Hand-over note, after my visit to a packaging-line builder.

They build end-of-line equipment for bakeries and look after it with their own fitters. They want a delta robot packaging cell: two four-axis robots pick wrapped flat breads from a moving belt and lay them in open cartons. The cell also brings the cartons in and moves the full ones out to one side, where a person lifts them off. They need 40 cells a year. This is a premium product: an hour of standstill hurts them more than the purchase price.

**The goods**
- Packs are round, 150 mm across, up to 15 mm thick and 100 g. They arrive loose, anywhere across a 500 mm belt whose top is at 830 mm. The print must lie the same way round in the carton.
- The standard carton is 210 × 170 × 165 mm. Others, 210 to 260 long and 155 to 175 wide, must run without new parts.

**Targets**
- 80 packs a minute for the cell.
- 3 kg payload per robot, for later tools and goods.
- With doors shut: at most 4.4 m long, 2.3 m wide and 3.2 m high. At most 1,600 kg.
- 80 mm clear under everything but the feet, for cleaning.

**The site**
- Food packing hall. Robots and belts are rinsed daily with a low-pressure hose, so no water may stand on the frame. The upper part is only wiped.
- Supply: 400 V three-phase through a 32 A plug, and air at 6 bar.
- Operators must see in and reach in from both long sides.
- Guarding to ISO 13857 and ISO 13855, electrics to EN 60204-1, robots to ISO 10218-1.

**Service**
- Fitters work on site with hand tools. No drive unit that they exchange may weigh more than 25 kg.

The designer's answer:

**What 80 packs a minute asks of one robot**

Each robot makes 40 picks a minute, one in 1.5 s. A pick crosses about 450 mm, rises 50 and drops about 190 into the carton. At 30 m/s² these moves take 2·√(s/a): 0.24, 0.08 and 0.16 s. Out and back, with 0.1 s to grip and release, that is about 1.1 s. The load cases are this cycle with a 100 g pack, the same acceleration with 3 kg, and a crash.

**Where the robots hang**

The cartons run in a lane beside the product belt, on a belt of their own, because they index while the packs keep flowing. With that belt's top at 684 mm, the rims of standard cartons stand at 849, about level with the packs. At the packs' height of 830 the rims would reach 995, and every pick would need a far higher lift.

The belt's middle is y = 0 and the lane's is y = 450. I hang the robots at y = 130, so the farthest pack centre is 305 mm away and the carton's middle 320. Over the belt's middle, a carton half a pitch away would lie 463 mm off. The tool's telescope would then need about 1,083 mm to lay an 8 mm pack on the carton's floor, and it stops at 1,079.

The robots stand 940 mm apart and each works over 1,100, so their spaces overlap by 160 mm. The controller has to keep them apart.

**Arms, rods and the fourth axis**

Upper arms of 350 and rods of 800 cover 1,100 mm across and 250 high with shoulder angles from 37° up to 102° down. The arms may swing from 42° up to 103° down. Within 400 mm of its middle the carrier also goes low enough to lay packs on the carton's floor. A rod leans at most asin(550/800) = 43°.

The tool could be turned by a motor on the carrier. That motor and reducer weigh 2.5 kg, and the moving mass without payload is only about 2.1 kg. So the motor stays on the base plate and turns the tool through two universal joints and a ball spline. All robot motors are fixed, and their cables never flex.

The rods are carbon tubes, held on 16 mm balls by springs of about 70 N. Each seat ends 7° short of the ball's equator, so without friction a rod lets go at 70/tan 7° = 570 N. Friction on the ball raises that steeply, so the release must be tested. Peak torque puts about 150/0.35/2 = 215 N on a rod square to the arm, and up to about twice that at the workspace's lower edge. Bolted rod ends would hold longer, and a crash could then break rods.

**Shoulder drives that can be rinsed**

The servo motor gives 3 N m rated, through a 32:1 planetary reducer. I count on 90 N m rated and 150 peak. Taking the whole load on one arm:
- The rotor reflects ½ × 1.4 × 0.027² × 32² = 0.52 kg m². With the arm, that takes about 49 N m at 86 rad/s².
- Carrier, tool and pack add 2.2 × 30 × 0.35 = 23 N m, and their weight 8. The sum is 80 N m.
- With 3 kg on the tool the sum is 120 N m, which is within the peak but not continuous.

The arm sits on a stainless shaft in two ball bearings, so the reducer carries little but torque. A bare motor and reducer would have gaps that hold water. An anodised aluminium can with two O-rings therefore closes the drive, with a lip seal at the shaft. An aluminium bridge leads the motor's heat into the can.

**A frame that drains and stays open**

The frame is welded 304 tube, which keeps the mass down. The posts are 100 mm square with 6 mm walls. The low and middle rails stand on a corner, so water runs off. Diagonals would cross the door openings, so stiffness along the belt comes from 100 mm deep sills and from hood posts set with their 80 mm side along the belt. I estimate 1.3 mm of sway per kN, still to be measured. Both robots in step with 3 kg push about 2 × 5.1 × 30 = 306 N, or 0.4 mm.

Each robot hangs on three pads that are faced in one setting after welding. Radial slots for the dowels let the aluminium plate grow.

**Electrics overhead**

A floor cabinet behind the cell would block the three rear doors. The switchgear goes into the rear 290 mm of the top housing, behind lift-off covers. A welded ceiling, foam seals and sealing grommets part it from the food. Motor cables rise through the ceiling. Conveyor cables run up the two far posts, some of them by way of a wire tray.

**Belts and carton sizes**

Three belt conveyors share one construction: folded 5 mm side frames, a folded bed and crowned rollers. On the carton belt, fifteen full cartons of about 2 kg drag with 30 × 9.81 × 0.4 = 118 N. Its 30 N m gearmotor pulls 30/0.036 = 830 N.

The carton rails sit on studs, each clamped between two nuts, and take cartons 130 to 195 wide and 195 to 290 long. The cross belt carries full cartons out to the side.

**Keeping hands out**

The product belt passes under slots of 20 mm, enough for a 15 mm pack. Cartons enter through a clear tunnel whose mouth, at the roof's edge, is 1,870 − 470 − 550 = 850 mm from the nearest workspace. The gripper reaches 65 mm past the carrier's middle, while the way round the tunnel's end adds 33. That leaves 818 where 850 is needed, and ISO 13857 gives 850 only for openings up to 120 mm. A whole arm fits into this mouth, so a light curtain like the outlet's stands in it, clear of the carton rails. It is screwed to the tunnel's walls, which reach 30 mm past the roof, and has 1,886 − 470 − 550 − 65 = 801 mm in a straight line. At the outlet the cartons turn too soon for such a tunnel. Clear walls and a lid close the lane out to a light curtain, about 510 mm from the gripper's nearest place. A stop in 0.315 s would ask 1,600 × 0.315 = 504, which is too tight. So the safety controller takes the drives' torque away after 0.2 s. With 0.015 s for the curtain itself, each curtain asks 2,000 × 0.215 = 430 mm. The drives can brake at 30 m/s² with 3 kg on the tool, since that takes 120 N m of their 150. A pick's top speed is √(30 × 0.45) = 3.7 m/s, and the controller holds the carrier to 4.5. That is gone in 0.15 s, which leaves 0.05 s for the controllers to answer.

Six doors, three a side, have clear panes and locking switches.

**Making forty a year**

At this number no casting or mould pays. Tubes are sawn and welded. Sheets are laser-cut and folded, so each keeps to one thickness with bends that a brake can reach. Most robot parts are turned or milled. The gripper is printed in nylon powder, because four vacuum ducts run inside its bell. Flat panes are routed polycarbonate; the bent guards are PET. Motors, reducers, bearings, universal joints, ball splines and switchgear are bought.

**Assembly and service**

The hood is welded, its pads are faced, and it joins the frame. Each robot head goes up with three drives already on its plate. Then come the rotation drive, arms, telescope, carrier and rods, followed by electrics, doors and covers, then the conveyors and guards, and last the air unit and the operator panel.

To change a shoulder drive, a fitter takes out the arm's end screw, unclamps the arm, pulls two plugs and takes out the drive's four screws. The rotation drive comes down through the base plate.

**Check against the brief**

- 80 packs a minute: to be tested; the estimate of 1.1 s a pick leaves 0.4 s.
- 3 kg payload: the arms carry it at peak torque, but the fitted cups miss it at full pace. They hold 4 × 24 = 96 N, and 3 × (30 + 9.81) = 119 N is needed. Heavy goods need another gripper or a slower cycle.
- Print the same way round: to be tested; a line camera at the infeed finds each pack, and the fourth axis turns it.
- Packs up to 15 mm: met, with slots of 20 mm. Thicker goods are a limit: the infeed hood rises to 80 mm, but the outfeed slot is fixed, and ISO 13857 then asks for a tunnel upstream.
- Carton range: met by the rails, with 130 to 195 mm for the 155 to 175 asked, and 195 to 290 for 210 to 260. But a 155 mm carton with 1.5 mm walls leaves a pack only 1 mm a side, so how exactly packs must be laid has to be worked out.
- Size: met, at about 3.92 × 2.08 × 2.84 m over handles, guards and lamp, where 4.4 × 2.3 × 3.2 is allowed.
- Mass: met by estimate, 1,300 kg of 1,600.
- Clearance below: met, 90 mm at the stand and 120 at the posts, for 80.
- Supply: met by estimate; 6 kW is about 9 A of the plug's 32. The ejectors are rated at the full 6 bar, so the pressure lost on the way to them must be worked out.
- Rinsing: partly missed. The cross beams, the conveyors' flanges and the stands have level faces on which drops stay. These faces must get a slope before release, with level seats kept where conveyors and guards are screwed on. How the flanges are folded for that, and the tubes turned or capped, has still to be worked out. The stands are also painted mild steel, which rusts where paint chips off; they must become stainless. How tight the drives are is to be tested. The filter fans are only IP54, so the housing must not be hosed.
- Sight and reach from both sides: met, by three doors a side with clear panes.
- Guarding: to be tested. By the sums the tunnel's curtain has 801 mm and the outlet's about 510, where 430 is asked. That rests on the stop, so every cell's stopping time must be measured. The tunnel's mouth must be assessed together with its curtain. The other safety standards await assessment.
- Drive unit under 25 kg: met, about 19 kg by estimate.
- Hand tools and standstill: open. A shoulder drive comes off with hex keys, but a new belt is spliced in place, and the tool for that must be chosen. Exchange times are to be measured.
- Cost: not costed.

The model doesn't have two changes due before release yet: it still has the level faces and the mild steel stands.

One more point is open: the arms have a buffer at the top of their swing and none at the bottom. There the telescope's own buffers stop the robot only when the carrier runs too low. If one arm runs on at the upper edge of the workspace, the universal joints reach their 45° first, and whether the rods then let go before a joint breaks must be worked out and tested. If they don't, the robot needs joints that swing wider, or a stop that acts before 45°.

design.py (build123d, millimetres) builds the pieces and their assembly, and ends with product, the parts list, where each made piece names the folder of its shop programs. Its other words: bodies: what moves as one, the first standing still; joins: how the copies of a body hold; joints: a tree, each at 0 in the pose drawn; stops: copies that meet at the end of a range; loops: pins that close a linkage; couples: gears, screws, belts and cables; springs: their two ends; cables: drawn only; order: each copy with the way it comes from, and how far; show: about six seconds of the product at work; yearly: how many are made in a year; spec: the ratings, loads, sizes and flows of such a product; drives: what moves each axis; tools: tool points with their payload. Part 1 of 7:

FILE: design.py
"""Stainless packaging cell with two four-axis delta robots, a product belt, a container conveyor and a cross conveyor."""

import math
from contextlib import contextmanager

from build123d import *


# ---- Frame: x runs with the belt, y away from the near doors
CELL_L, CELL_W, HOUSING_Z, ROOF_Z = 2200, 1880, 1770, 2400
POST, POST_WALL, POST_Z, POST_PLATE_T = 100, 6, 120, 10
POST_X, POST_Y = (CELL_L - POST) / 2, (CELL_W - POST) / 2
INSIDE_L, INSIDE_W = CELL_L - 2 * POST, CELL_W - 2 * POST
RAIL, LOW_RAIL_Z, MID_RAIL_Z, SIDE_RAIL_Y = 50, 190, 1190, 875  # square tube stood on a corner, so that water runs off
HEADER_W, HEADER_H = 60, 140
CROSS_BEAM_W, CROSS_BEAM_H, CROSS_BEAM_X, CROSS_BEAM_TOP = 40, 100, 1030, 520
STRUT, BEARER_T, BEARER_TOP, CONTAINER_Z = 40, 12, 712, 596  # the cartons' rims run about level with the product belt
FOOT_D, FOOT_CONE_H, FOOT_THREAD, FOOT_H = 100, 48, 20, 175
TAB_W, TAB_L, TAB_T, TAB_HOLE = 30, 40, 6, 26
RAIL_TAB_T, RAIL_TAB_Z, RAIL_TAB_Y = 20, 36, {1: (-707, 0, 707), -1: (-707, -100, 707)}  # on the end rails, at the outfeed and the infeed
TRAY_L, TRAY_WIRE, TRAY_PITCH, TRAY_W, TRAY_Z, TRAY_LIP, TRAY_TOP = 1400, 4, 100, 50, 355, 30, 500  # wire trays under the cross beams
GUSSET_L, GUSSET_H, GUSSET_T, GUSSET_R = 190, 215, 3, 170
RUN_X, RUN_Y, BRACKET_Z, BRACKET_FLANGE = 960, 790, (900, 1650), (14, 38, 22)  # cables and hoses run up the posts, tied to brackets
TIE_Z, TIE_BORE, TIE_STRAP = range(960, 1561, 120), 26, (4.8, 1.2)

# ---- Top housing
SKIN_T, COVER_T, SEAM = 2, 1.5, 4
HOOD_TUBE, HOOD_WALL, HOOD_Y, HOOD_POST_X, HOOD_POST_W = 60, 5, 875, 960, 80
SILL_H, SILL_L, SILL_CAP_T = 100, 2134, 3  # deep, against sway along the belt; they end short of the fans
FOAM_T, FOAM_FIT, ROOF_SEAL_W, ROOF_SEAL_Y = 3, 2, 40, 895  # gaskets are drawn as they come, and squeezed by a third
SEAM_SEAL_T, SEAM_SEAL_Y, SEAM_STRIP, SILL_SEAL, SILL_SEAL_NIP = 6, 920, 20, (12, 14), 3  # round the cabinet's covers
HOOD_TOP = ROOF_Z - SKIN_T - FOAM_FIT
CEILING_Z, BEAM_W, BEAM_H, DECK_WALL_LAP = 2110, 80, 120, 18  # the deck above the ceiling is closed against the robots' room
CABINET_Y, CABINET_Z, CORNER_FLANGE = 650, 1782, 18  # the cabinet at the rear
HOOD_FACE, COVER_BOTTOM, COVER_TOP = HOOD_Y + HOOD_TUBE / 2, HOUSING_Z + 2, HOOD_TOP + FOAM_FIT + COVER_T
COVER_L, COVER_H, COVER_FLANGES = CELL_L / 2 - CORNER_FLANGE - 1.5 * SEAM, COVER_TOP - COVER_BOTTOM, (32, 60, 32, 34)
COVER_X, ROOF_EDGE_Y, ROOF_SCREW_X, ROOF_SCREW_Y, ROOF_HOLE = SEAM / 2 + COVER_L / 2, 877, (60, 550, 1040), 865, 8
HANGER_X, HANGER_Z, HANGER_T, HANGER_H, COVER_LIFT = 440, (1830, 2372), 6, 16, 15  # the covers lift off their pegs
PEG_OUT, PEG_W, PEG_TIP, PEG_SHANK, PEG_H, PEG_PLATE_T, PEG_HOLE, PEG_FLARE = 18, 8, 2, 8, 14, 3, 11, 15  # peg and eye find each other from 4 mm off
LOCK_Z, LOCK_L, CAM_R, KEEPER_W, KEEPER_T, KEEPER_DROP, KEEPER_Y = 1803, 21, 65, 44, 2, 11, 921.1
KEEPER_SCREWS, KEEPER_SLOT = [(-12, 31), (12, 31)], 4
OUTLET_VENT, OUTLET_VENT_AT, FAN_VENT, FAN_VENT_Y, FAN_VENT_Z, VENT_RIM, VENT_T = 204, (-815, 2246), 250, 805, (1950, 2222), 13.5, 12
VENT_CATCH = (26, 34, 6)
NAME_PLATE, MAKER_PLATE, PLATE_ROW, NAME_PLATE_X, MAKER_PLATE_X = (212, 72, 3), (270, 72, 1.5), 2085, 840, -800
COLUMN_AT, COLUMN_D, COLUMN_WALL, COLUMN_L, LAMP_D, LAMP_L, LAMP_FOOT = (1000, -822), 38, 2, 285, 40, 135, 20
COLUMN_FLANGE, COLUMN_GROMMET = (90, 6), (20, 15)
HANDLE_AT, HANDLE_L, HANDLE_H, HANDLE_D = (1020, -305), 120, 40, 10
PANEL_HOLE, GROMMET_HOLE, GROMMET_BORE, CORNER_GAP = 22.5, 35, 28, 0.2
INLETS = {"Main switch": (740, 1830), "Panel gland": (-760, 2280)}  # EN 60204-1: the handle lies under 1900
MAINS_AT, MAINS_FLANGE, MAINS_HOLE, MAINS_SCREWS, MAINS_BACK = (740, 2280), 75, 54, [(u, v) for u in (-30, 30) for v in (-30, 30)], 30  # IEC 60309, 32 A
AIR_AT, AIR_DEPTH, AIR_PIPE_Z = (-415, 570), 62, 32  # on the inner face of the infeed cross beam
AIR_MODULES = {"regulator": (-115, -25, 64), "valve": (-25, 35, 76), "branch": (35, 170, 50)}  # along the beam from, to; height
AIR_STUDS, AIR_SCREW_X = [(-35, -100), (65, -100)], (-70, 5, 100)
AIR_INLET = (153, -125, 21, 30)  # its pipe leads out through the guard: along the beam, to where, diameter, and the pane's hole

# ---- Doors, from the pivot: x along the closed door, y inwards
DOORS, DOOR_Y, DOOR_W = {-945: -1, -285: -1, 945: 1}, 918, 560  # pivots; 1: hung on the right, -1: on the left
DOOR_BAR_D, DOOR_BOW_D, DOOR_WALL, DOOR_BOW_R, DOOR_BAR_Z, DOOR_BOW_Z = 30, 25, 2, 50, (210, 1745), (250, 1705)
DOOR_BOSSES = [*[(x, z) for x in (0, -DOOR_W) for z in (690, 1190)], *[(x, z) for x in (-130, -430) for z in DOOR_BOW_Z]]
DOOR_BAR_WALL, BUSH_SEAT, BUSH_PRESS = 2.5, 26, 0.1  # the bushes in the door bar
BOSS_D, BOSS_L, PANE_OFFSET, DOOR_PANE_T, DOOR_PANE_LAP, DOOR_PANE_Z = 16, 12, 18, 8, 45, (232, 1754)
PIVOT_NOTCH = (20, 8)  # ISO 13857: the pane ends 18 under the cover, and steps down to pass the upper pivot: from the pivot, and deep
PIVOT_D, PIVOT_PLAY, BUSH_L, BUSH_FLANGE, PIVOT_BLOCK_T, PIVOT_HEEL, PIVOT_HEEL_Z = 12, 0.2, 24, 4, 20, (20, 40), 234  # pivots
PIVOT_NOSE, PIVOT_DROP, PIVOT_L, PIVOT_SLIP, PIVOT_GROOVE, PIVOT_SCREW_Z = 15, 30, 50, 0.05, (10, 6.5), 10  # the pins slide in, and are drawn by an M5 thread
DOOR_OPEN, DOOR_STOP, DOOR_STOP_Z = 95, (18, 35, 10), 220
GRIP_X, GRIP_Z, GRIP_L, GRIP_ARM, GRIP_BAR, GRIP_T = -588, (745, 1030), 62, 45, 20, 12
GRIP_SCREW_Z = (GRIP_Z[0] + GRIP_ARM / 2, GRIP_Z[1] - GRIP_ARM / 2)
SWITCH_W, SWITCH_Y, SWITCH_H, SWITCH_SCREWS, TARGET_Z = 60, (15, 60), 90, (-22, 22), 1732
TARGET_LUG, TARGET_COLLAR, TARGET_STUD, SWITCH_POCKET = 20, 24, (12, 20), (20, 16, 22)  # a bolt of 3000 N takes the stud: 1400 N at the handle

# ---- End panes and guards
PANE_HOLE = 9  # wide on an M6, so that the pane can grow
PANE_T, PANE_X, PANE_GAP, PANE_BOTTOM, PANE_SEAM_Z, SADDLE_NOTCH = 6, 1088, 4, 200, 880, (14, 254)
SEAM_LINK_Y, SEAM_LINK_PITCH, PANE_BLOCK, PANE_BLOCK_Y = -645, 42, (30, 20, 40), (-282, 290)  # the lower end pane is tied to the pane under it, and to the belt hood
SLOT, TUNNEL_TOP, TUNNEL_END, TUNNEL_SCREW_X, TUNNEL_FOOT = 20, 870, -1900, (-1250, -1640), 50  # ISO 13857: slots of 20 over the belt
MOUTH_X, TUNNEL_ROOF = -1886, (-1870, 862)  # a light curtain stands in the cartons' mouth, 801 from the gripper, between walls that reach past the roof: where that starts, and their height there
GATE_Z = 930  # the opening in the shield, over the product belt
INFEED_HOOD_END, INFEED_POST_XS, HOOD_LEG = -1300, (-1145, -1265), (-1102, 110)  # a clear hood closes it down to the slot; its nuts set it 20 to 80 over the belt
HOOD_STUD, FLANGE_NUT = (704, 225), (18, 8)  # where its studs start, and their length; DIN 6923, M8
CABLE_PORTS = {"motor": (-323, 385, 30), "encoder": (-335, 765, 20), "far": (660, 555, 30)}  # holes in the bottom panes: y, z, diameter
UPPER_TAB_Z, LOWER_TAB_Z, SEAM_TAB_Z, BOTTOM_TAB_Z = (1260, 1560), (975, 1120), 730, (300, 500, 805)
SHIELD_Y, SHIELD_SKIRT_Z, SHIELD_TAB_Z = 130, 560, (620, 1120, 1560)
HEADER_Z, MID_TAB_Y = HOUSING_Z - HEADER_H, (0, 605)
HEADER_TAB_Y, PANE_BOSS_Z = {"Upper end pane": (-350, 350), "Light shield": (-360,), "Infeed pane": (490,)}, 680  # bosses on the product struts hold the panes beside the belt
STILE_T, STILE_W, SEAM_STILE_Y, LANE_STILE_Y = 12, 24, (100, 165), (312, 600)  # at the infeed, on both sides of the shield's edge and of the cartons' way in
STILES = {  # up or down from the mid rail; where it ends; its screws; its places
    "Upper stile": (1, HEADER_Z, (1300, 1560), SEAM_STILE_Y),
    "Lower stile": (-1, 945, (965, 1100), SEAM_STILE_Y),
    "Lane stile": (-1, 695, (710, 890, 1100), LANE_STILE_Y),
}
GUARD_START, GUARD_BEND_R, STANDOFF_L = 1104, 12, 40
HOOD_GUARD_Z, HOOD_GUARD_END, HOOD_GUARD_BOTTOM, HOOD_GUARD_Y, HOOD_POST_XS, SIDE_GUARD_XS = 877, 1650, 590, 165, (1160, 1330), (1130, 1280)
SIDE_GUARD_NOTCH, GUARD_BLOCK, GUARD_BLOCK_X, GUARD_BLOCK_Z = (1335, 1545, 845), (20, 40), 1610, 620
CURTAIN, CURTAIN_X, CURTAIN_LEG, CURTAIN_SCREW_Z, CURTAIN_LEAD_Z, LANE_Z = (24, 15, 200), 1562, 24, (710, 790), 750, 685  # flat bars, clear of the widest and the longest carton; ISO 13855: 509 from the gripper, where a stop in 0.215 s asks 430
LANE_END, WALL_T, WALL_SCREW_X, WALL_FOOT_Z = CURTAIN_X + CURTAIN_LEG / 2, 8, (1160, 1280), 606  # clear walls close the lane all round, out to the light curtain
STOP_BOX, STOP_BOX_AT, STOP_BOX_SCREWS, STOP_POST_Z = (68, 53), (1505, 860, 730), [(-20, -27), (20, 27)], (625, 670)  # a second stop button, where the cartons are taken off
LID_Z, LID_SLOPE, LID_Y, LID_END_Y, LID_BLOCK_S = 945, 5.5, (175, 605), 545, ((60, 400, 700), (60, 400))  # its blocks, down the slope on the near wall and the far one
GUIDE, GUIDE_END, GUIDE_DROP, GUIDE_SCREW_S = (5, 32), 1850, 58, (30, 380, 720)  # a light rail runs down the near wall, under the lid
OUTLET_X, OUTLET_START, OUTLET_Y, OUTLET_Z, OUTLET_STANDOFF_Y = 1995, 1660, 545, (560, 856), (400, 510)

# ---- Conveyors, from the middle of the underside; the drive roller lies at +x
SIDE_T, SIDE_FLANGE, SIDE_SCREW, SIDE_END, BELT_T, BELT_GAP, RETURN_Z, BED_T, BED_FLANGE = 5, 35, 18, 64, 2, 10, 16, 3, 45
DRAIN, DRAIN_PITCH = (80, 12), 415  # drains in the beds
BED_END, BED_JOINT = 30, 1  # the container bed is two like halves, which a 3 m sheet and brake can take
BELT_GUIDE, BELT_GUIDE_PLAY, BELT_GUIDE_LAP = (12, 3), 2.5, 26  # edge strips of the product belt, past both rollers: they stop it 2 short of the bearing bolts
CARTON_RAIL, CARTON_RAIL_Z, CARTON_RAIL_X, CARTON_PLAY = (5, 20), 42, (MOUTH_X + 22, 1545), 2  # flat rails hold the cartons square, and stop them on the cross belt
RAIL_EAR, RAIL_EAR_NOTCH, RAIL_STUD_L = (30, 14), (28, 14), {"Container": 50, "Cross": 75}  # their studs pass ears of the side frames, between two nuts: cartons 130 to 195 wide, 195 to 290 long
RAIL_POST_XS = {"Container": range(-1600, 1601, 640), "Cross": (-280, 280)}
ROLLER_LAP, ROLLER_WALL, ROLLER_DISC_T, ROLLER_SHAFT, ROLLER_KEY, ROLLER_KEY_L, ROLLER_KEY_SEAT = 2, 3, 6, 20, 6, 40, 3.5  # inside the rollers
ROLLER_CROWN, ROLLER_SHOULDER, ROLLER_FILLET = 0.5, 6, 2  # the outer quarters taper, so that the belts centre themselves
SPACER_D, SPACER_DROP, TAKE_UP, IDLER_TILT, JACK_X, JACK_Y, JACK_LUG, JACK_L = 25, 31, (-14, 26), 30, 92, 7, (16, 24, 10), 60  # spacers and belt tensioners
BELT_STRETCH, WELD_NUT = 0.004, (14, 6.5)
UNIT_L, UNIT_W, UNIT_BOLTS, UNIT_FLANGE, UNIT_HUB, UNIT_H, UNIT_RIM = 113, 60, 90, 12, 25.5, 33, 28  # UCFL204
CARRIAGE_HEAD, CARRIAGE_NECK, CARRIAGE_L = (24, 5.4), (10.6, 4.6), 30  # DIN 603, M10: a smooth dome faces the belt
TORQUE_ARM_T, TORQUE_ARM_L, TORQUE_ARM_DROP = 6, 105, 25
INFEED_BEARER_X = -1330
TRANSFER_X, TRANSFER_W, TRANSFER_T, TRANSFER_DROP = (1469, 1584), 218, 3, 0.5  # EN 619: its nose is set 1.5 to 4 from the belt, and its slots follow the idler
TRANSFER_NOSE = (45, 206)  # long, wide: it tapers, to pass the domes of the idler's bolts
TRANSFER_SCREW, TRANSFER_SCREW_X, TRANSFER_SCREW_Y, LEDGE_W, LEDGE_T = 4, 1542, 103, 25, 10  # the heads stand beside the widest carton
PRODUCT = {"name": "Product", "span": 2930, "belt": 500, "roller": 100, "core": 35, "spacers": (-1240, -420, 420, 1240), "gear": (96, 42), "drive": -1, "y": 0, "z": BEARER_TOP, "bearer": (-400, 298), "struts": (-380, 240)}
CONTAINER = {"name": "Container", "span": 3300, "belt": 200, "roller": 70, "core": 30, "spacers": (-1240, -420, 420, 1240), "gear": (96, 42), "drive": -1, "x": -200, "y": 450, "z": CONTAINER_Z, "bearer": (302, 604), "struts": (370, 530)}
CROSS = {"name": "Cross", "span": 760, "belt": 300, "roller": 70, "core": 30, "spacers": (-190, 190), "gear": (56, 28), "drive": 1, "x": 1720, "y": 630}
GEAR_CASE, GEAR_MOTOR_D, GEAR_MOTOR_Y, GEAR_COWL_D, GEAR_COWL_Y, TERMINAL_BOX, BELT_ENCODER = (112, 132), 120, (-105, -285), 130, -395, (104, 116, 52), (58, 44)
SMALL_GEAR_CASE, SMALL_GEAR_MOTOR = 76, (66, 230)  # it hangs on the inner side, behind the cartons
BEARING_COVER, COVER_BOSS = (126, 28), (68, 56)  # on the cross conveyor's outer side: long, high; across, high
CARTON, CARTON_WALL, CARTON_X, CARTON_Y = (210, 170, 165), 1.5, range(-550, 956, 215), range(CONTAINER["y"], 991, 180)
EYE_Z, EYE_THREAD, EYE_NOSE, EYE_TAIL, EYE_POST_T, STOP_EYE_Y = 740, 18, 16, 44, 6, 690  # behind the cartons
PACK_D, PACK_H, PACK_X = 150, 8, (-1380, -1175, -915, -720, -390)

# ---- Stands
STAND_TUBE, STAND_X, STAND_Y, STAND_TOP, STAND_FOOT_Z, STAND_BOSS_L = 40, (1540, 1935), (320, 760), 592, 90, 12
SADDLE_L, SADDLE_H, SADDLE_T, SADDLE_BOLT_Z, SADDLE_GAP, CLAMP_PLATE = 45, 120, 20, 47, 1, (50, 10)
BRACE_Y, BRACE_FOOT_X, BRACE_STUB_L, BRACE_TIE_Z = (-225, 10, 530), -1145, 80, 290  # three clamps; the nearest carries a brace and the upright
TWIN_SADDLE_Y, TWIN_PLATE_W = (-25, 25), 100

# ---- Operator panel
PANEL_W, PANEL_H, PANEL_DEPTH, PANEL_AT, PANEL_ARM_Z, PANEL_ARM_Y = 380, 460, 90, (-1340, 1358), (1220, 1500), -890
BEZEL, SCREEN, SCREEN_Z, BUTTON_Z, BUTTON_X, STOP_X = (350, 320, 8), (290, 222), 50, -172, (-115, -45, 45), 140
PANEL_FLANGE = (80, 340, 6)  # spreads the arms' load over the case
SCREEN_SCREWS = [(x, z) for x in (-165, 165) for z in (-130, 130)]
PANEL_RIM, PANEL_RIM_T, PANEL_GLAND = 16, 6, (95, -125)  # the back is screwed on a gasket
PANEL_BACK_SCREWS = [(s * (PANEL_W / 2 - SKIN_T - PANEL_RIM / 2), t * (PANEL_H / 2 - SKIN_T - PANEL_RIM / 2)) for s in (-1, 0, 1) for t in (-1, 0, 1) if s or t]

# ---- Control cabinet, on the mounting plate
PLATE_Y, PLATE_T, PLATE_L, PLATE_Z, PLATE_BOSS_L = 672, 5, 1800, (1835, 2290), 20
PLATE_BOSSES, PLATE_LIFT = [(x, z) for x in (-880, -180, 880) for z in (1885, 2080)], 40
EARTH_LUGS, LUG_L, LUG_D = [(-870, 2200), (750, 1900), (450, 1880), (-370, 1880), (370, 1880)], 24, 7  # inlet, terminals, frame, the two rear covers
FRAME_EARTH, COVER_EARTH = (450, 760), (150, 1860)
EARTH_COIL, EARTH_COIL_Y, COVER_HANDLE = (44, 7, 16.5), 812, (330, 1880)  # diameter, pitch, turns: a cabinet cover is lifted by two handles, and stands on the floor still earthed
UPPER_ROW, LOWER_ROW, EAR = 2140, 1922, 14
CABINET = {  # width, height, depth; row; places along x
    "Mains filter": ((60, 215, 90), UPPER_ROW, (-800,)),
    "Servo drive": ((50, 215, 190), UPPER_ROW, (-620, -550, -480, -410, 130, 200, 270, 340)),
    "Braking resistor": ((60, 215, 60), UPPER_ROW, (-250, 500)),
    "Industrial PC": ((90, 215, 180), UPPER_ROW, (-100,)),
    "Conveyor drive": ((70, 215, 150), UPPER_ROW, (-710, 700, 790)),
    "Circuit breaker": ((72, 90, 70), LOWER_ROW, (-800,)),
    "Contactor": ((45, 85, 95), LOWER_ROW, (-660, -600)),
    "Robot breaker": ((45, 90, 75), LOWER_ROW, (57, 103)),
    "Branch breaker": ((45, 90, 75), LOWER_ROW, (11, 149, 195, -35)),  # the three inverters, and the power supply
    "Power supply": ((110, 125, 125), LOWER_ROW, (-260,)),
    "Brake relay": ((22.5, 100, 115), LOWER_ROW, (-410, 410)),
    "Safety controller": ((90, 100, 115), LOWER_ROW, (-110,)),
    "Terminal strip": ((200, 60, 50), LOWER_ROW, (600,)),
}
BOARD, BOARD_T, BOARD_HOLE, BOARD_X, BOARD_STANDOFF = (110, 80), 1.6, 3.2, (-490, 290), 10
BOARD_RADIUS, BOARD_OUTPUTS, BOARD_PLUG_Y, BOARD_SUPPLY, BOARD_CONTROL = 3, (-28, 0, 28), 28, -33, 22  # the plugs: three brakes, 24 V and the signals
RELEASE_AT = [(-560, 780), (560, 780)]  # ISO 10218-1: a button under the cabinet's floor frees each robot's brakes while it is held
BOARD_HOLES = [(x * (BOARD[0] / 2 - 5), y * (BOARD[1] / 2 - 5)) for x in (-1, 1) for y in (-1, 1)]
EJECTOR, EJECTOR_X, EJECTOR_PITCH, SHELF, SHELF_Z = (120, 30, 80), -330, 90, (130, 40), 1806  # x from the robot's centre: on a shelf inside the near sill, within reach of a door
EJECTOR_PORTS, PORT_L, VACUUM_Z, FILTER = {"air": (-35, 25), "exhaust": (20, 55)}, 15, 50, (32, 70)
EXHAUSTS, HOSE_HANGER_AT, HOSE_HANGER_W = [(-755, 1861), (-800, 1920)], (-245, -260, 1990), 56  # the ejectors blow out through the infeed end
POST_LANES = [(6, 6, 9), (-6, 6, 6), (-6, -6, 7), (6, -6, 5), (0, 0, 4), (0, -10, 5)]  # the cables up a far post
ENTRIES = {  # sealing grommets, with a hole (x, y, diameter) for each cable or hose
    "Motor entry": [(-6, 0, 12), (8, 0, 8)],
    "Hose entry": [(0, 0, 8)],
    "Corner entry": [(8, 0, 5), (0, -8, 5), (0, 8, 5), (-8, 0, 6)],
    "Post entry": [*POST_LANES[:3], *POST_LANES[4:]],
    "Outfeed entry": POST_LANES,
}
CORNER_ENTRY, MOTOR_GROMMET, RISER_R, RISER_OUT = (-1020, -780), (70, 57.5), 150, 449
CAMERA, CAMERA_X, CAMERA_Z, CAMERA_TAB_Y, LIGHT, LIGHT_Z, LIGHT_X = (125, 70, 70), -1050, 1590, 55, (30, 1360), 1135, -1014  # vision at the infeed
LIGHT_HEAD, LIGHT_HEAD_AT, LIGHT_SOCKETS, LIGHT_CLIP_Y = (62, 50), (18, 48), {"plug": 17, "gland": -14}, range(-600, -99, 100)  # its terminal box stands on a corner: side, length; up and out
SENSOR_ROD_D, HEIGHT_SENSOR, HEIGHT_SENSOR_AT, HANGER_PITCH = 10, (76, 44, 50), (-1035, 20, 895), 40  # it hangs on two rods over the product belt
CARTON_SENSOR_AT, CARTON_SENSOR, SENSOR_CLAMP, SENSOR_POST_TOP = (-1062, 283, 885), (28, 90, 42), (30, 70), 965  # on a rod beside the belt, it looks down on the cartons' rims

# ---- Delta robot: axes and links
ROBOT_X, ROBOT_Y, SHOULDER_Z = 470, 130, 1840
ROBOTS = {"R1": -ROBOT_X, "R2": ROBOT_X}
ARM_AZIMUTHS = (15, 135, 255)
SHOULDER_R, ARM_L, ROD_L, WRIST_R, PAIR_W = 200, 350, 800, 50, 100
ARM_UP, ARM_DOWN, BALL_SWING = -42, 103, 55  # for a workspace 1100 across and 250 high, from 590 under the shoulders, and down to 935 within 400 of its middle
CARRIER_POSE = (110, -130, -765)  # from the middle of the shoulders
TOOL_POSE = 15
PAYLOAD_KG = 3

# ---- Shoulder drive, along its axis from the middle of the arm
NECK_D, NECK_Z, FLANGE_D, FLANGE_Z, SPIGOT_Z, HOUSING_END = 76, 28, 160, 52, 96, 142
HOUSING_FLAT, RELIEF_FLAT, RELIEF_ANGLE = 68, 66, 140  # one flat bolts to the base plate, the other lets the telescope by
SEAL_D, SEAL_W, SEAL_SEAT_END = 47, 7, 39.7
JOURNAL_D, SHAFT_END_D, COLLAR_D = 30, 25, 36
FRONT_BEARING, FRONT_BEARING_Z = (JOURNAL_D, 55, 13), 40  # 6006; its outer ring comes free to float as the housing warms
REAR_BEARING, REAR_BEARING_Z, REAR_PRESS = (JOURNAL_D, 62, 16), 82, 0.03  # 6206, locating; tight (P7), since aluminium grows
JOURNAL_PRESS, SEAT_PRESS, PIN_PRESS, SMALL_PIN_PRESS = 0.01, 0.01, 0.03, 0.02  # interference of bearings (k5, M7) and dowels
RETAINER, RETAINER_CIRCLE, RETAINER_NIP = (55, 79, 5), 70, 0.1  # clamps the locating bearing, which stands proud of its seat
SHAFT_NUT_D, SHAFT_NUT_W, SHAFT_NUT_PITCH, SHAFT_THREAD_L = 45, 7, 1.5, 11  # KM6
SHAFT_START, SHAFT_END = -21, 160
KEY_W, KEY_H, KEY_L, KEY_SEAT, KEYWAY_TOP = 8, 7, 36, 4, 15.8  # DIN 6885 for a 25 shaft
KEY_Z = (0, 138)
REDUCER_D, REDUCER_L, REDUCER_PILOT, REDUCER_CIRCLE, SHOULDER_RATIO = 115, 95, 80, 100, 32
OUTPUT_D, OUTPUT_L, INPUT_D, REDUCER_GRIP = 60, 46, 40, 55
OUTPUT_HUB_D, OUTPUT_HUB_Z, OUTPUT_CLAMP_Z, KEY_HOLE, KEY_HOLE_ANGLE = 66, (-30, -7), -18, 12, 25  # the shaft is turned until its clamp screw shows in the hole
KEY_SPOT_D, KEY_SPOT_H = 16, 49.5  # its spot face
CLAMP_R, CLAMP_SEAT, CLAMP_SLIT = 20, 10, 2  # both ends of the shaft are clamped by M10 screws; the keys only clock them
BONDED_SEAL = (8.7, 14, 1)  # under the reducer's screws, whose holes lead into the can
MOTOR_Z = HOUSING_END + REDUCER_L
MOTOR_D, MOTOR_FLANGE, MOTOR_L, MOTOR_SHAFT, MOTOR_PILOT, MOTOR_CIRCLE = 86, 90, 110, 19, 80, 100
ROTOR_D, BRAKE_D, BRAKE_L, ENCODER_D, ENCODER_L, MOTOR_FLANGE_T = 54, 76, 32, 58, 26, 10
PLUG_R, PLUG_PITCH = 48, 20
BRIDGE_Z, BRIDGE_L, BRIDGE_PLAY, BRIDGE_GAP = 18, 50, 0.5, 44  # leads the motor's heat into the can, through a film of paste
INPUT_CLAMP, SMALL_INPUT_CLAMP = (14.5, 79), (10.5, 55)  # the screw across the slit: off the axis, and along it
CAN_D, CAN_WALL, CAN_L, CAN_LID_T, CAN_LID_BORE, CAN_SCREW_ANGLES = 130, 5, 325, 8, 92, (45, 135)
CAN_SEAT, CAN_SEAT_L, CAN_PLAY, CAN_SPIGOT_L = 123, 23, 0.2, 21
CAN_MOUTH, CAN_MOUTH_L, CAN_CONE_L = 125, 10, 3  # a ring passes the screw holes in the wider mouth untouched, and a cone of 18 degrees leads it into its seat
CAN_SCREW_Z, CAN_RING_Z, CAN_RING_BORE, CAN_RING_CORD, CAN_GROOVE_W, CAN_GROOVE_D = 6, 15.5, 118, 3, 4, 118.2  # from either end of the can
CONNECTORS, CONNECTOR_THREAD, CONNECTOR_PITCH, CONNECTOR_Z, CONNECTOR_L = [(-17, -25), (17, -25)], 20, 1.5, 20, 80  # M23, for power and encoder
MOUNT_HOLES = [(x, z) for x in (-28, 28) for z in (63, 85)]
MOUNT_DOWELS = [(x, 74) for x in (-14, 14)]

# ---- Base plate and tool rotation drive
BASE_T, BASE_EDGE, BASE_SIDE, BASE_NOTCH, BASE_NOTCH_W, BASE_OPENING = 20, 250, (-70, 130), 225, 60, 130
BASE_Z = SHOULDER_Z + HOUSING_FLAT
PILLAR_R, PILLAR_AZIMUTHS, PILLAR_D, PILLAR_WALL, PAD_T = 160, (90, 210, 330), 60, 4, 18
PAD_PIN_R, PAD_PIN_D, PAD_SLOT = 20, 8, (12, 8.03, 8)  # three dowels in radial slots locate a robot, and let its plate grow
BUFFER_AT, BUFFER_ANGLE, BUFFER_D, BUFFER_H, BUFFER_THREAD, BUFFER_STUD = 160, 0.5 - ARM_UP, 30, 20, 8, 20  # along the arm, and square to it
BUFFER_BRACKET, BUFFER_HEEL, BUFFER_SCREWS = (20, 25), 150, (170, 210)
BELL_D, BELL_BORE, BELL_FLANGE_D, BELL_T, BELL_H, BELL_SPIGOT, BELL_CIRCLE, BELL_WINDOW = 128, 118, 174, 10, 72, 5, 154, 14
BELL_MOUTH, SERVICE_LOOP = 8, (220, 120)  # the bell is screwed on from below: it comes down with reducer and motor, whose leads have a loop to follow
UPPER_CROSS_Z = 27  # above the base plate
SMALL_REDUCER_D, SMALL_REDUCER_L, SMALL_PILOT, SMALL_CIRCLE, ROTATION_RATIO = 64, 70, 40, 52, 5
SMALL_MOTOR_D, SMALL_MOTOR_L, SMALL_MOTOR_PILOT, SMALL_MOTOR_CIRCLE, SMALL_MOTOR_SHAFT, SMALL_ROTOR_D = 60, 105, 50, 70, 14, 36

# ---- Upper arm
ARM_TUBE_D, ARM_TUBE_WALL, ARM_SPIGOT_L, BOND = 40, 2, 35, 0.1
HUB_BALL_D, HUB_W, HUB_SHOULDER, HUB_WASHER_D, HUB_WASHER_T = 72, 44, 42, 40, 5
HUB_CLAMP_X, HUB_STEP, HUB_STEP_Z = (-10, 10), 15, -11  # both clamp screws bear on one milled step
HEAD_W, HEAD_SHOULDER, ARM_SPIGOT_BORE = 26, 25, 25

# ---- Ball joints and rods
BALL_D, STUD_NECK_D, STUD_COLLAR_D, STUD_COLLAR_L, STUD_FLATS, STUD_THREAD, STUD_THREAD_L = 16, 7.5, 14, 7, 12, 10, 12  # ball studs
NECK_RADIUS = 2
STUD_L = (PAIR_W - HEAD_W) / 2
ROD_D, ROD_WALL, BALL_OFFSET = 14, 1, 2
SOCKET_D, SOCKET_W, SOCKET_LIP, SOCKET_LIP_D, SOCKET_NECK_D = 24, 8, 1.5, 14.5, 8
SOCKET_NECK, SOCKET_SHOULDER, SOCKET_L = 15, 66, 90
LINER_D, LINER_PRESS, BALL_PLAY = 19, 0.08, 0.07  # the liner in each socket; pressing it in closes the play to 0.02
SEAT_SHORT, LINER_SLOT = 7, 16.2  # degrees that the seat ends short of the ball's equator: without friction a rod holds 570 N, where peak torque asks 260, and comes off in a crash
ANCHOR_Z, ANCHOR_THREAD, ANCHOR_EYE = 60, 4, 9  # spring anchors
SPRING_D, SPRING_WIRE, SPRING_COILS, SPRING_FREE = 12, 1.8, 21, 57  # 70 N each, and 110 with the rods at their widest lean
SPRING_L = PAIR_W + 2 * BALL_OFFSET - ROD_D - 2 * ANCHOR_EYE
HOSE_D, HOSE_CLIP_Z, HOSE_CLIP_L, HOSE_GAP, ARM_CLIP_X = 8, (265, 480), 26, 8, 220

# ---- Telescope and cardan joints
YOKE_D, YOKE_SLOT, YOKE_LUG, YOKE_ROOT_R, YOKE_HUB_Z, YOKE_L, YOKE_BORE = 25, 14, 10, 4, 15, 28, 12  # DIN 808, short, with needle bearings
CARDAN_SWING, YOKE_STUB_Z, YOKE_PIN_Z, LOCK_PIN_D, LOCK_PIN_L = 45, 16, 22, 4, 24
CROSS_W, CROSS_H, CROSS_PIN_D = 13.9, 9, 6
SPLINE_D, SPLINE_L, SPLINE_TRACK, SPLINE_NUT, SPLINE_KEY_SEAT = 13, 535, 3, (24, 36), 1.5  # a preloaded ball spline
SLIDE_TUBE, SLIDE_TUBE_WALL, SLIDE_TUBE_Z, SLIDE_TUBE_L, SLIDE_VENT, TUBE_PLUG_L = 20, 1.5, YOKE_L + 4, 508, 3, 18
GUIDE_D, GUIDE_SOCKET, GUIDE_FLOOR, GUIDE_PEG_HOLE, PISTON_L, PISTON_PLAY = 33, 20, 3, 3.1, 15, 0.3  # the nut's housing and the piston
FORK_BUFFER, PISTON_BUFFER, BUFFER_GRIP = (YOKE_D, 10), (16.5, 12), 0.5  # the slide meets them at 617 and 1079 between the crosses, where the workspace asks 639 to 1062

# ---- Carrier, tool shaft and gripper, from the plane of the wrist balls
CARRIER_T, CARRIER_HUB_D, CARRIER_TIP, CARRIER_HOLE_R, CARRIER_HOLE_D, CARRIER_LIP_D, CARRIER_ROOT_R = 15, 46, 58, 34, 12, 24, 8
TOOL_BEARING, LOWER_BEARING_Z = (15, 28, 7), -5  # 6902
TOOL_FLANGE_D, TOOL_FLANGE_Z, TOOL_FLANGE_T, TOOL_CIRCLE, TOOL_PILOT, TOOL_PILOT_L, TOOL_DOWEL = 40, -20, 9, 31.5, 20, 4, 5  # ISO 9409-1-31.5-4-M5
TOOL_COLLAR_D, TOOL_BORE, TOOL_CLIP_D, TOOL_CLIP_W, LOWER_CROSS_Z = 18, 6, 14.3, 1, 66  # the hollow tool shaft
SEAL_LEAD, SEAL_LEAD_ANGLE, CLIP_LEAD = 3, 15, 1.3  # ISO 3601-2: the cones that lead it into its O-rings, at its shoulder and under the circlip
RING_D, RING_TOP, RING_CIRCLE, RING_PORT_Z, RING_PORT_ANGLE, RING_GROOVE_D, RING_GROOVE_W, RING_RELIEF = 44, 32, 36, 15, 300, 20, 6, 23  # rotary vacuum feed, with the upper bearing
RING_END_GAP = 0.2  # its spigot clears the lower bearing, so that its flange seats on the carrier
RING_SEAL_Z, RING_SEAL_CORD, RING_SEAL_D, RING_SEAL_W, RING_PORT_FLAT = (7, 21.5), 1.5, 17.5, 2, 20.5  # its seals
G18, G18_PITCH = 9.73, 0.907  # G1/8
GRIPPER_HUB_T, GRIPPER_STEM_D, GRIPPER_FORK_Z, GRIPPER_KNEE_Z, GRIPPER_DUCT_D = 12, 20, 40, 118, 10  # the ducts inside the bell
GRIPPER_BELL = [(0, 48, 23), (30, 55, 22), (62, 72, 19), (94, 88, 15), (118, 94, 12)]  # down from the flange; across; corner radius
GRIPPER_WALL, GRIPPER_SKIRT_Z, GRIPPER_ARCH = 2.5, 142, (44, 14)
CUP_PITCH, GRIPPER_L, GRIPPER_FOOT_D, GRIPPER_FOOT_L = 70, 160, 21, 39
INSERT_D, INSERT_L, SLEEVE_D = 12, 10, 8
CUP_D, CUP_H, CUP_NUT_H, CUP_THREAD_L = 30, 31, 5, 7.5

# ---- Standard parts
PITCH = {3: 0.5, 4: 0.7, 5: 0.8, 6: 1, 8: 1.25, 10: 1.5, 12: 1.75, 16: 2, 20: 2.5, G18: G18_PITCH}
CLEAR = {3: 3.4, 4: 4.5, 5: 5.5, 6: 6.6, 8: 9, 10: 11, 12: 13.5}
CAP_HEAD = {3: 5.5, 4: 7, 5: 8.5, 6: 10, 8: 13, 10: 16, 12: 18}
BUTTON_HEAD = {3: 5.7, 4: 7.6, 5: 9.5, 6: 10.5, 8: 14}
WASHER_T = {5: 1, 6: 1.6, 8: 2}  # ISO 7093, three diameters across
HEXAGON = {6: (10, 4, 5.2), 8: (13, 5.3, 6.8), 10: (16, 6.4, 8.4), 12: (18, 7.5, 10.8), 20: (30, 12.5, 18)}  # across flats, bolt head, nut
LEAD_IN, EDGE_BREAK = 0.5, 0.3

LOW = (Align.CENTER, Align.CENTER, Align.MIN)
HIGH = (Align.CENTER, Align.CENTER, Align.MAX)
CUT = Mode.SUBTRACT
X, Y, Z = Vector(1, 0, 0), Vector(0, 1, 0), Vector(0, 0, 1)


def polar(radius, angle, z=0):
    return Vector(radius * math.cos(math.radians(angle)), radius * math.sin(math.radians(angle)), z)


def facing(point, normal, x_dir=None):
    """A place whose z points along the normal."""
    return Plane(origin=point, x_dir=x_dir, z_dir=normal).location


def outline(*corners):
    """A closed sketch through corners (u, v); a third number rounds that corner."""
    with BuildSketch() as sketch:
        with BuildLine():
            Polyline(*[c[:2] for c in corners], close=True)
        make_face()
        for u, v, radius in (c for c in corners if len(c) == 3):
            fillet(sketch.vertices().sort_by_distance((u, v, 0))[0], radius)
    return Sketch([f if f.normal_at().Z > 0 else -f for f in sketch.faces()])


def steps(*rows):
    """The half section of a turned body about z, from rows (diameter, from, to)."""
    corners = [(0, rows[0][1]), *[(d / 2, z) for d, *ends in rows for z in ends], (0, rows[-1][2])]
    return Plane.XZ * outline(*corners)


def rims(part, *circles):
    """The round edges about z that are given as (diameter, z)."""
    round_edges = part.edges().filter_by(GeomType.CIRCLE)
    return [e for e in round_edges for d, z in circles if abs(2 * e.radius - d) < 1e-3 and (e.arc_center - Vector(0, 0, z)).length < 1e-3]


def tapped(d, depth):
    """A blind tapped hole along -z, with its core hole three pitches deeper."""
    core = round(d - PITCH[d], 1)
    return Solid.revolve(steps((core, -depth - 3 * PITCH[d], -depth), (d, -depth, 0)).face(), 360, Axis.Z)


def across_slit(d, reach):
    """The room for a clamp screw, along z: thread on one side of the slit, clearance and a counterbore on the other."""
    return Solid.revolve(steps((d, -reach, 0), (CLEAR[d], 0, CLAMP_SEAT), (CAP_HEAD[d] + 1, CLAMP_SEAT, reach)).face(), 360, Axis.Z)


def thread(d, start, end, male=False, pitch=None):
    return {"male": male, "d": d, "pitch": pitch or PITCH[d], "from": list(start), "to": list(end)}


def make_cap_screw(d, length):
    with BuildPart() as screw:
        revolve(steps((d, -length, 0), (CAP_HEAD[d], 0, d)), Axis.Z)
        chamfer(rims(screw, (d, -length), (CAP_HEAD[d], d)), 0.075 * d)
        with BuildSketch(Plane.XY.offset(d)):
            RegularPolygon(0.4 * d, 6, major_radius=False)
        extrude(amount=-0.55 * d, mode=CUT)
    return screw.part


def make_button_screw(d, length):
    rim, high = BUTTON_HEAD[d] / 2, 0.55 * d
    with BuildPart() as screw:
        with BuildSketch(Plane.XZ):
            with BuildLine():
                Polyline((0.4 * rim, high), (0, high), (0, -length), (0.425 * d, -length), (d / 2, 0.075 * d - length), (d / 2, 0), (rim, 0), (rim, 0.15 * high))
                RadiusArc((rim, 0.15 * high), (0.4 * rim, high), -1.2 * rim)
            make_face()
        revolve(axis=Axis.Z)
        with BuildSketch(Plane.XY.offset(high)):
            RegularPolygon(0.3 * d, 6, major_radius=False)
        extrude(amount=-0.33 * d, mode=CUT)
    return screw.part


def make_pane_screw(d, length):
    """A button head screw with a wide captive washer, from the washer's face."""
    with BuildPart() as screw:
        Cylinder(1.5 * d, WASHER_T[d], align=LOW)
        with Locations((0, 0, WASHER_T[d])):
            add(make_button_screw(d, length))
    return screw.part


def make_hex_bolt(d, length):
    with BuildPart() as bolt:
        with BuildSketch():
            RegularPolygon(HEXAGON[d][0] / 2, 6, major_radius=False)
        extrude(amount=HEXAGON[d][1])
        Cylinder(d / 2, length, align=HIGH)
        chamfer(rims(bolt, (d, -length)), 0.06 * d)
    return bolt.part


def make_carriage_bolt():
    (d, high), (square, neck), edge = CARRIAGE_HEAD, CARRIAGE_NECK, 0.6
    with BuildPart() as bolt:
        with BuildSketch(Plane.XZ):
            with BuildLine():
                Polyline((0, high), (0, -CARRIAGE_L), (5, -CARRIAGE_L), (5, 0), (d / 2, 0), (d / 2, edge))
                TangentArc((0, high), (d / 2, edge), tangent=X)
            make_face()
        revolve(axis=Axis.Z)
        chamfer(rims(bolt, (10, -CARRIAGE_L)), edge)
        with BuildSketch():
            RectangleRounded(square, square, 1)
        extrude(amount=-neck)
    return bolt.part


def make_nut(d):
    with BuildPart() as nut:
        with BuildSketch():
            RegularPolygon(HEXAGON[d][0] / 2, 6, major_radius=False)
            Circle(d / 2, mode=CUT)
        extrude(amount=HEXAGON[d][2])
    return nut.part


def make_dowel(d, length):
    with BuildPart() as pin:
        Cylinder(d / 2, length, align=LOW)
        chamfer(pin.edges().filter_by(GeomType.CIRCLE), 0.1 * d)
    return pin.part


def make_ring(bore, outside, width):
    with BuildPart() as ring:
        with BuildSketch():
            Circle(outside / 2)
            Circle(bore / 2, mode=CUT)
        extrude(amount=width)
    return ring.part


def make_inner_ring(bore, outside, width):
    with BuildPart() as ring:
        add(make_ring(bore, bore + (outside - bore) / 3, width))
        chamfer(rims(ring, (bore, 0), (bore, width)), bore / 40)
    return ring.part


def make_outer_ring(bore, outside, width):
    """With its balls and seals."""
    with BuildPart() as ring:
        revolve(steps((outside, 0, width)), Axis.Z)
        Hole((bore + (outside - bore) / 3) / 2 + 0.05)
        chamfer(rims(ring, (outside, 0), (outside, width)), bore / 40)
        with Locations((0, 0, 0), (0, 0, width)):
            Cylinder((outside - (outside - bore) / 3) / 2, 0.6, mode=CUT)
    return ring.part


def make_o_ring(bore, cord):
    with BuildPart() as ring:
        Torus((bore + cord) / 2, cord / 2)
    return ring.part


def make_parallel_key(width, height, length):
    with BuildPart() as key:
        with BuildSketch():
            SlotOverall(length, width)
        extrude(amount=height)
    return key.part


# ======== Frame: tubes lie along z from 0


def box_tube(w, h, wall, length, start=0, end=0):
    """start, end: mitres in degrees, about y."""
    with BuildPart() as tube:
        with BuildSketch(Plane.XY.offset(-w)):
            RectangleRounded(w, h, 2 * wall)
            RectangleRounded(w - 2 * wall, h - 2 * wall, wall, mode=CUT)
        extrude(amount=length + 2 * w)
        split(bisect_by=Plane((0, 0, 0), z_dir=Z.rotate(Axis.Y, -start)))
        split(bisect_by=Plane((0, 0, length), z_dir=-Z.rotate(Axis.Y, -end)))
    return tube.part


def flat_plate(sketch, thickness, holes=()):
    """holes: (u, v, diameter)."""
    with BuildPart() as plate:
        extrude(sketch, thickness)
        for u, v, d in holes:
            with Locations((u, v)):
                Hole(d / 2)
    return plate.part


def brushed(sheet, thickness):
    """A sheet too large to tumble, with the cut edges of its outline broken on both faces."""
    with BuildPart() as piece:
        add(sheet)
        skins = [face for face in piece.faces() if face.area > face.outer_wire().length * thickness / 2]
        edges = [edge for face in skins for edge in face.outer_wire().edges()]
        chamfer([edge for edge in edges if sum(edge.is_same(other) for other in edges) == 1], EDGE_BREAK)
    return piece.part


def rectangle(u0, v0, u1, v1, radius=0):
    return outline(*[(u, v, radius) if radius else (u, v) for u, v in ((u0, v0), (u1, v0), (u1, v1), (u0, v1))])


def angle_section(u, v, t, r=None):
    """A sheet folded once: its outer corner at the origin, its legs to u and v."""
    r, a, b = r or t, math.copysign(t, u), math.copysign(t, v)
    return outline((0, 0, r + t), (u, 0), (u, b), (a, b, r), (a, v), (0, v))


def channel_section(width, leg, t):
    """A sheet folded twice: its back on the u axis, its legs to v."""
    half, b = width / 2, math.copysign(t, leg)
    return outline((-half, 0, 2 * t), (half, 0, 2 * t), (half, leg), (half - t, leg), (half - t, b, t), (t - half, b, t), (t - half, leg), (-half, leg))


def tray(w, h, t, legs):
    """A sheet with its face on z = 0 and four edges folded to -z: right, top, left, bottom. Its corners are welded shut."""
    with BuildPart() as sheet:
        with BuildSketch():
            Rectangle(w - 4 * t, h - 6 * t)
            Rectangle(w - 6 * t, h - 4 * t)
        extrude(amount=-t)
        for k, leg in enumerate(legs):
            across, along = (w, h) if k % 2 == 0 else (h, w)
            edge = Plane(polar(across / 2, 90 * k), polar(1, 90 * k), polar(1, 90 * k - 90))
            extrude(edge * angle_section(-3 * t, -leg, t), along / 2 - 3 * t, both=True)
            extrude(edge * rectangle(-t, -leg, 0, -3 * t), along / 2 - t - CORNER_GAP, both=True)
    return sheet.part


def make_post():
    return box_tube(POST, POST, POST_WALL, HOUSING_Z - POST_Z - 2 * POST_PLATE_T)


def make_post_plate():
    return flat_plate(rectangle(-POST / 2, -POST / 2, POST / 2, POST / 2, 2 * POST_WALL), POST_PLATE_T, [(0, 0, FOOT_THREAD)])


def make_levelling_foot():
    shape = [(0, 0), (FOOT_D / 2, 0), (FOOT_D / 2, 7, 3), (16, FOOT_CONE_H - 6, 20), (FOOT_THREAD / 2 + 2, FOOT_CONE_H + 8), (FOOT_THREAD / 2, FOOT_CONE_H + 8), (FOOT_THREAD / 2, FOOT_H), (0, FOOT_H)]
    with BuildPart() as foot:
        revolve(Plane.XZ * outline(*shape), Axis.Z)
    return foot.part


def make_side_rail():
    return box_tube(RAIL, RAIL, 4, INSIDE_L)


def make_end_rail():
    return box_tube(RAIL, RAIL, 2.5, INSIDE_W)


def make_header():
    return box_tube(HEADER_W, HEADER_H, 4, INSIDE_W)


def make_cross_beam():
    return box_tube(CROSS_BEAM_W, CROSS_BEAM_H, 3, INSIDE_W)


def strut(c):
    return box_tube(STRUT, STRUT, 4, c["z"] - BEARER_T - CROSS_BEAM_TOP)


def bearer(c):
    holes = [(0, c["y"] + s * flange_screw(c), 8) for s in (-1, 1)]
    return flat_plate(rectangle(-STRUT / 2, c["bearer"][0], STRUT / 2, c["bearer"][1], 2), BEARER_T, holes)


def make_product_strut():
    return strut(PRODUCT)


def make_container_strut():
    return strut(CONTAINER)


def make_product_bearer():
    return bearer(PRODUCT)


def make_container_bearer():
    return bearer(CONTAINER)


def make_cable_bracket():
    """From the middle of the run, towards the post; its flange lies on the post."""
    x, y, (first, last, high) = INSIDE_L / 2 - RUN_X, INSIDE_W / 2 - RUN_Y, BRACKET_FLANGE
    root = y - 3 * SKIN_T
    with BuildPart() as bracket:
        add(flat_plate(outline((-28, -28, 24), (28, -28, 10), (x + last, y - 30, 10), (x + last, root), (x + first, root), (x + first, y - 14, 4), (-28, 28, 20)), SKIN_T, [(0, 0, GROMMET_HOLE)]))
        extrude(Plane.YZ.offset(x + first) * Pos(y, 0) * angle_section(-3 * SKIN_T, high, SKIN_T), last - first)
    return bracket.part


def make_tab():
    return flat_plate(outline((0, -TAB_W / 2), (TAB_L, -TAB_W / 2, 8), (TAB_L, TAB_W / 2, 8), (0, TAB_W / 2)), TAB_T, [(TAB_HOLE, 0, 6)])

def make_rail_tab():
    """From the middle of an end rail: x points out to the pane, y away from the rail."""
    face, tip, high = PANE_X - POST_X, RAIL / math.sqrt(2), RAIL_TAB_Z + 10
    with BuildPart() as tab:
        extrude(outline((tip - 8, 8), (face, 8), (face, high, 3), (face - 16, high, 3), (6, tip - 6)), RAIL_TAB_T)
        with Locations(facing((face, RAIL_TAB_Z, RAIL_TAB_T / 2), X)):
            add(tapped(6, 12), mode=CUT)
    return tab.part


def stile(name):
    """From the middle of the mid rail: x points out to the pane, y away from the rail."""
    _, end, screws, _ = STILES[name]
    face, tip, length = PANE_X - POST_X, RAIL / math.sqrt(2), abs(end - MID_RAIL_Z)
    back = face - STILE_W
    with BuildPart() as bar:
        extrude(outline((tip - 8, 8), (face, 8), (face, length, 3), (back, length, 3), (back, tip - back)), STILE_T)
        with Locations(*[facing((face, abs(z - MID_RAIL_Z), STILE_T / 2), X) for z in screws]):
            add(tapped(6, 12), mode=CUT)
    return bar.part


def make_upper_stile():
    return stile("Upper stile")


def make_lower_stile():
    return stile("Lower stile")


def make_lane_stile():
    return stile("Lane stile")


def make_pane_boss():
    length = PANE_X - CROSS_BEAM_X - STRUT / 2
    with BuildPart() as boss:
        Cylinder(BOSS_D / 2, length, align=HIGH)
        chamfer(rims(boss, (BOSS_D, 0)), LEAD_IN)
        add(tapped(6, 12), mode=CUT)
    return boss.part


def make_cable_tray():
    """From the beam's face that it hangs on, at its true height; y runs along it."""
    r, lap = TRAY_WIRE / 2, TRAY_WIRE - 1
    with BuildPart() as hoop:
        with BuildLine(Plane.XZ):
            FilletPolyline((r, TRAY_TOP), (r, TRAY_Z), (-TRAY_W, TRAY_Z), (-TRAY_W, TRAY_Z + TRAY_LIP), radius=8)
        with BuildSketch(Plane.XY.offset(TRAY_TOP)), Locations((r, 0)):
            Circle(r)
        sweep()
    with BuildPart() as basket:
        with GridLocations(0, TRAY_PITCH, 1, TRAY_L // TRAY_PITCH + 1):
            add(hoop.part)
        with BuildSketch(Plane.XZ), Locations((r + lap, TRAY_Z + 55), (-12, TRAY_Z - lap), (14 - TRAY_W, TRAY_Z - lap), (-TRAY_W - lap, TRAY_Z + TRAY_LIP - 5)):
            Circle(r)
        extrude(amount=TRAY_L / 2 + 5, both=True)
    return basket.part


def make_cable_tie():
    wide, thick = TIE_STRAP
    with BuildPart() as tie:
        Cylinder(TIE_BORE / 2 + thick, wide)
        with Locations((TIE_BORE / 2 + 2.5, 0)):
            Box(6, 8, wide + 3)
        Hole(TIE_BORE / 2)
    return tie.part


def make_cable_shield():
    """From the corner of header and post."""
    return flat_plate(outline((0, 0), (-GUSSET_L, 0), (-GUSSET_L, -GUSSET_H / 2, GUSSET_R), (-GUSSET_L / 3, -GUSSET_H, GUSSET_R / 2), (0, -GUSSET_H)), GUSSET_T)


# ======== Top housing


def make_sill():
    with BuildPart() as sill:
        add(box_tube(HOOD_TUBE, SILL_H, HOOD_WALL, SILL_L))
        with Locations(*[facing((SWITCH_Y[1] - 20 - DOOR_Y + HOOD_Y, -SILL_H / 2, SILL_L / 2 + x - hand * DOOR_W / 2 + s), -Y) for x, hand in DOORS.items() for s in SWITCH_SCREWS]):
            Hole(2.5, 2 * HOOD_WALL)
        with Locations(*[facing((v - KEEPER_Y + HOOD_Y, SILL_H / 2, SILL_L / 2 + s * COVER_X + u), Y) for s in (-1, 1) for u, v in KEEPER_SCREWS]):
            Hole(2.5, 2 * HOOD_WALL)
    return sill.part


def make_sill_cap():
    return flat_plate(rectangle(-HOOD_TUBE / 2, -SILL_H / 2, HOOD_TUBE / 2, SILL_H / 2, 2 * HOOD_WALL), SILL_CAP_T)


def make_eave():
    with BuildPart() as eave:
        add(box_tube(HOOD_TUBE, HOOD_TUBE, HOOD_WALL, CELL_L - 2 * SKIN_T))
        with Locations(*[facing((HOOD_Y - ROOF_SCREW_Y, HOOD_TUBE / 2, CELL_L / 2 - SKIN_T + s * x), Y) for x in ROOF_SCREW_X for s in (-1, 1)]):
            Hole(2.5, 2 * HOOD_WALL)
    return eave.part


def make_hood_post():
    return box_tube(HOOD_POST_W, HOOD_TUBE, HOOD_WALL, HOOD_TOP - HOOD_TUBE - HOUSING_Z - SILL_H)


def make_roof_rail():
    return box_tube(HOOD_TUBE, HOOD_TUBE, 3, 2 * HOOD_Y - HOOD_TUBE)


def make_hood_beam():
    return box_tube(HOOD_TUBE, BEAM_H, 4, 2 * HOOD_Y - HOOD_TUBE)


def make_robot_beam():
    return box_tube(BEAM_W, BEAM_H, 4, 2 * HOOD_POST_X - HOOD_TUBE)


def make_robot_pillar():
    return make_ring(PILLAR_D - 2 * PILLAR_WALL, PILLAR_D, CEILING_Z + SKIN_T - BASE_Z - BASE_T - PAD_T)


def make_robot_pad():
    """x points away from the robot's middle."""
    with BuildPart() as pad:
        add(make_ring(12, PILLAR_D, PAD_T))
        with BuildSketch(), Locations((PAD_PIN_R, 0)):
            SlotOverall(*PAD_SLOT[:2])
        extrude(amount=PAD_SLOT[2], mode=CUT)
    return pad.part


def riser(x, azimuth):
    """Where a shoulder drive's cables rise through the ceiling."""
    return Vector(x, ROBOT_Y) + polar(RISER_R, azimuth) + polar(RISER_OUT, azimuth + 90)


def ceiling_entries():
    """Each with its kind, and its place in the cell's x and y."""
    risers = [("Motor entry", Pos(riser(x, a)) * Rot(0, 0, a)) for x in ROBOTS.values() for a in ARM_AZIMUTHS]
    return [*risers, ("Corner entry", Pos(CORNER_ENTRY))]


def make_ceiling():
    """In the cell's x and y; it is welded tight all round, and to the beams round each pillar."""
    half = CELL_L / 2 - SKIN_T
    with BuildPart() as pan:
        extrude(rectangle(-half, -HOOD_FACE, half, CABINET_Y), SKIN_T)
        with BuildSketch():
            with Locations(*[(s * HOOD_POST_X, -HOOD_FACE) for s in (-1, 1)]):
                RectangleRounded(HOOD_POST_W + 1, 2 * HOOD_TUBE + 1, 2 * HOOD_WALL)
            with Locations((half, CABINET_Y)):
                Rectangle(2 * SKIN_T, SEAM_STRIP + 1)
        extrude(amount=SKIN_T, mode=CUT)
        with Locations(*[at for _, at in ceiling_entries()]):
            Hole(GROMMET_HOLE / 2)
        with Locations(*[(x, ROBOT_Y) for x in ROBOTS.values()]):
            Hole(MOTOR_GROMMET[0] / 2)
            with PolarLocations(PILLAR_R, 3, PILLAR_AZIMUTHS[0]):
                Hole(PILLAR_D / 2 + 5)
    return pan.part


def make_hose_hanger():
    """From the hose; y is up."""
    half, top = HOSE_HANGER_W / 2, CEILING_Z - HOSE_HANGER_AT[2]
    return flat_plate(outline((-half, top), (-half, -half, 20), (half, -half, 20), (half, top)), SKIN_T, [(0, 0, GROMMET_HOLE)])


def make_ejector_shelf():
    """From the middle of the ejector; its end at -x lies on the sill."""
    (long, wide), nose = SHELF, EJECTOR[0] / 2
    return flat_plate(outline((nose - long, -wide / 2), (nose, -wide / 2, 8), (nose, wide / 2, 8), (nose - long, wide / 2)), TAB_T, [(s * EJECTOR_PITCH / 2, 0, CLEAR[5]) for s in (-1, 1)])


def make_deck_wall():
    """In the cell's (x, z); it closes the deck behind the near covers."""
    return flat_plate(rectangle(SKIN_T - CELL_L / 2, CEILING_Z, CELL_L / 2 - SKIN_T, HOOD_TOP - HOOD_TUBE + DECK_WALL_LAP), SKIN_T)


def make_cabinet_floor():
    """In the cell's x and y; its wall parts the cabinet from the robots, and its ears close the corners beyond the sill."""
    half, sill, cap, corner, rear = CELL_L / 2 - SKIN_T, HOOD_Y - HOOD_TUBE / 2, SILL_L / 2 + SILL_CAP_T, CELL_L / 2 - CORNER_FLANGE, CELL_W / 2 - SKIN_T
    ear = [(cap, sill), (half, sill), (half, rear, 1.5 * SKIN_T), (corner, rear), (corner, HOOD_FACE), (cap, HOOD_FACE)]
    with BuildPart() as floor:
        extrude(Plane.YZ * Pos(CABINET_Y, 0) * angle_section(sill - CABINET_Y, CEILING_Z + SKIN_T - CABINET_Z, SKIN_T), half, both=True)
        for s in (-1, 1):
            extrude(outline(*[(s * x, *rest) for x, *rest in ear]), SKIN_T)
        with Locations((half, CABINET_Y)):
            Box(2 * SKIN_T, SEAM_STRIP + 1, CEILING_Z, align=LOW, mode=CUT)
        with Locations(*[(s * RUN_X, RUN_Y) for s in (-1, 1)]):
            Hole(GROMMET_HOLE / 2)
        with Locations(*RELEASE_AT):
            Hole(PANEL_HOLE / 2)
    return floor.part


def make_seam_strip():
    """Welded behind the seam of the outfeed end."""
    return flat_plate(rectangle(-SEAM_STRIP / 2, HOUSING_Z, SEAM_STRIP / 2, HOOD_TOP - HOOD_TUBE), SKIN_T)


def make_corner_strip():
    """In the cell's (y, z): a rear corner's face for the cover's seal."""
    rear = CELL_W / 2 - SKIN_T
    return flat_plate(rectangle(rear - SEAM_STRIP, CABINET_Z + SKIN_T, rear, HOOD_TOP), SKIN_T)


def end_panel(section, vents=(), holes=()):
    """Drawn in the cell's y and z, with its face on x = 0 and its flanges to -x. vents: (y, z, size)."""
    with BuildPart() as panel:
        extrude(Plane.XY.offset(HOUSING_Z) * section, HOOD_TOP - HOUSING_Z)
        for y, z, size in vents:
            with Locations((0, y, z)):
                Box(2 * SKIN_T, size - 2 * VENT_RIM, size - 2 * VENT_RIM, mode=CUT)
        for y, z, d in holes:
            with Locations(facing((0, y, z), X)):
                Hole(d / 2)
    return panel.part
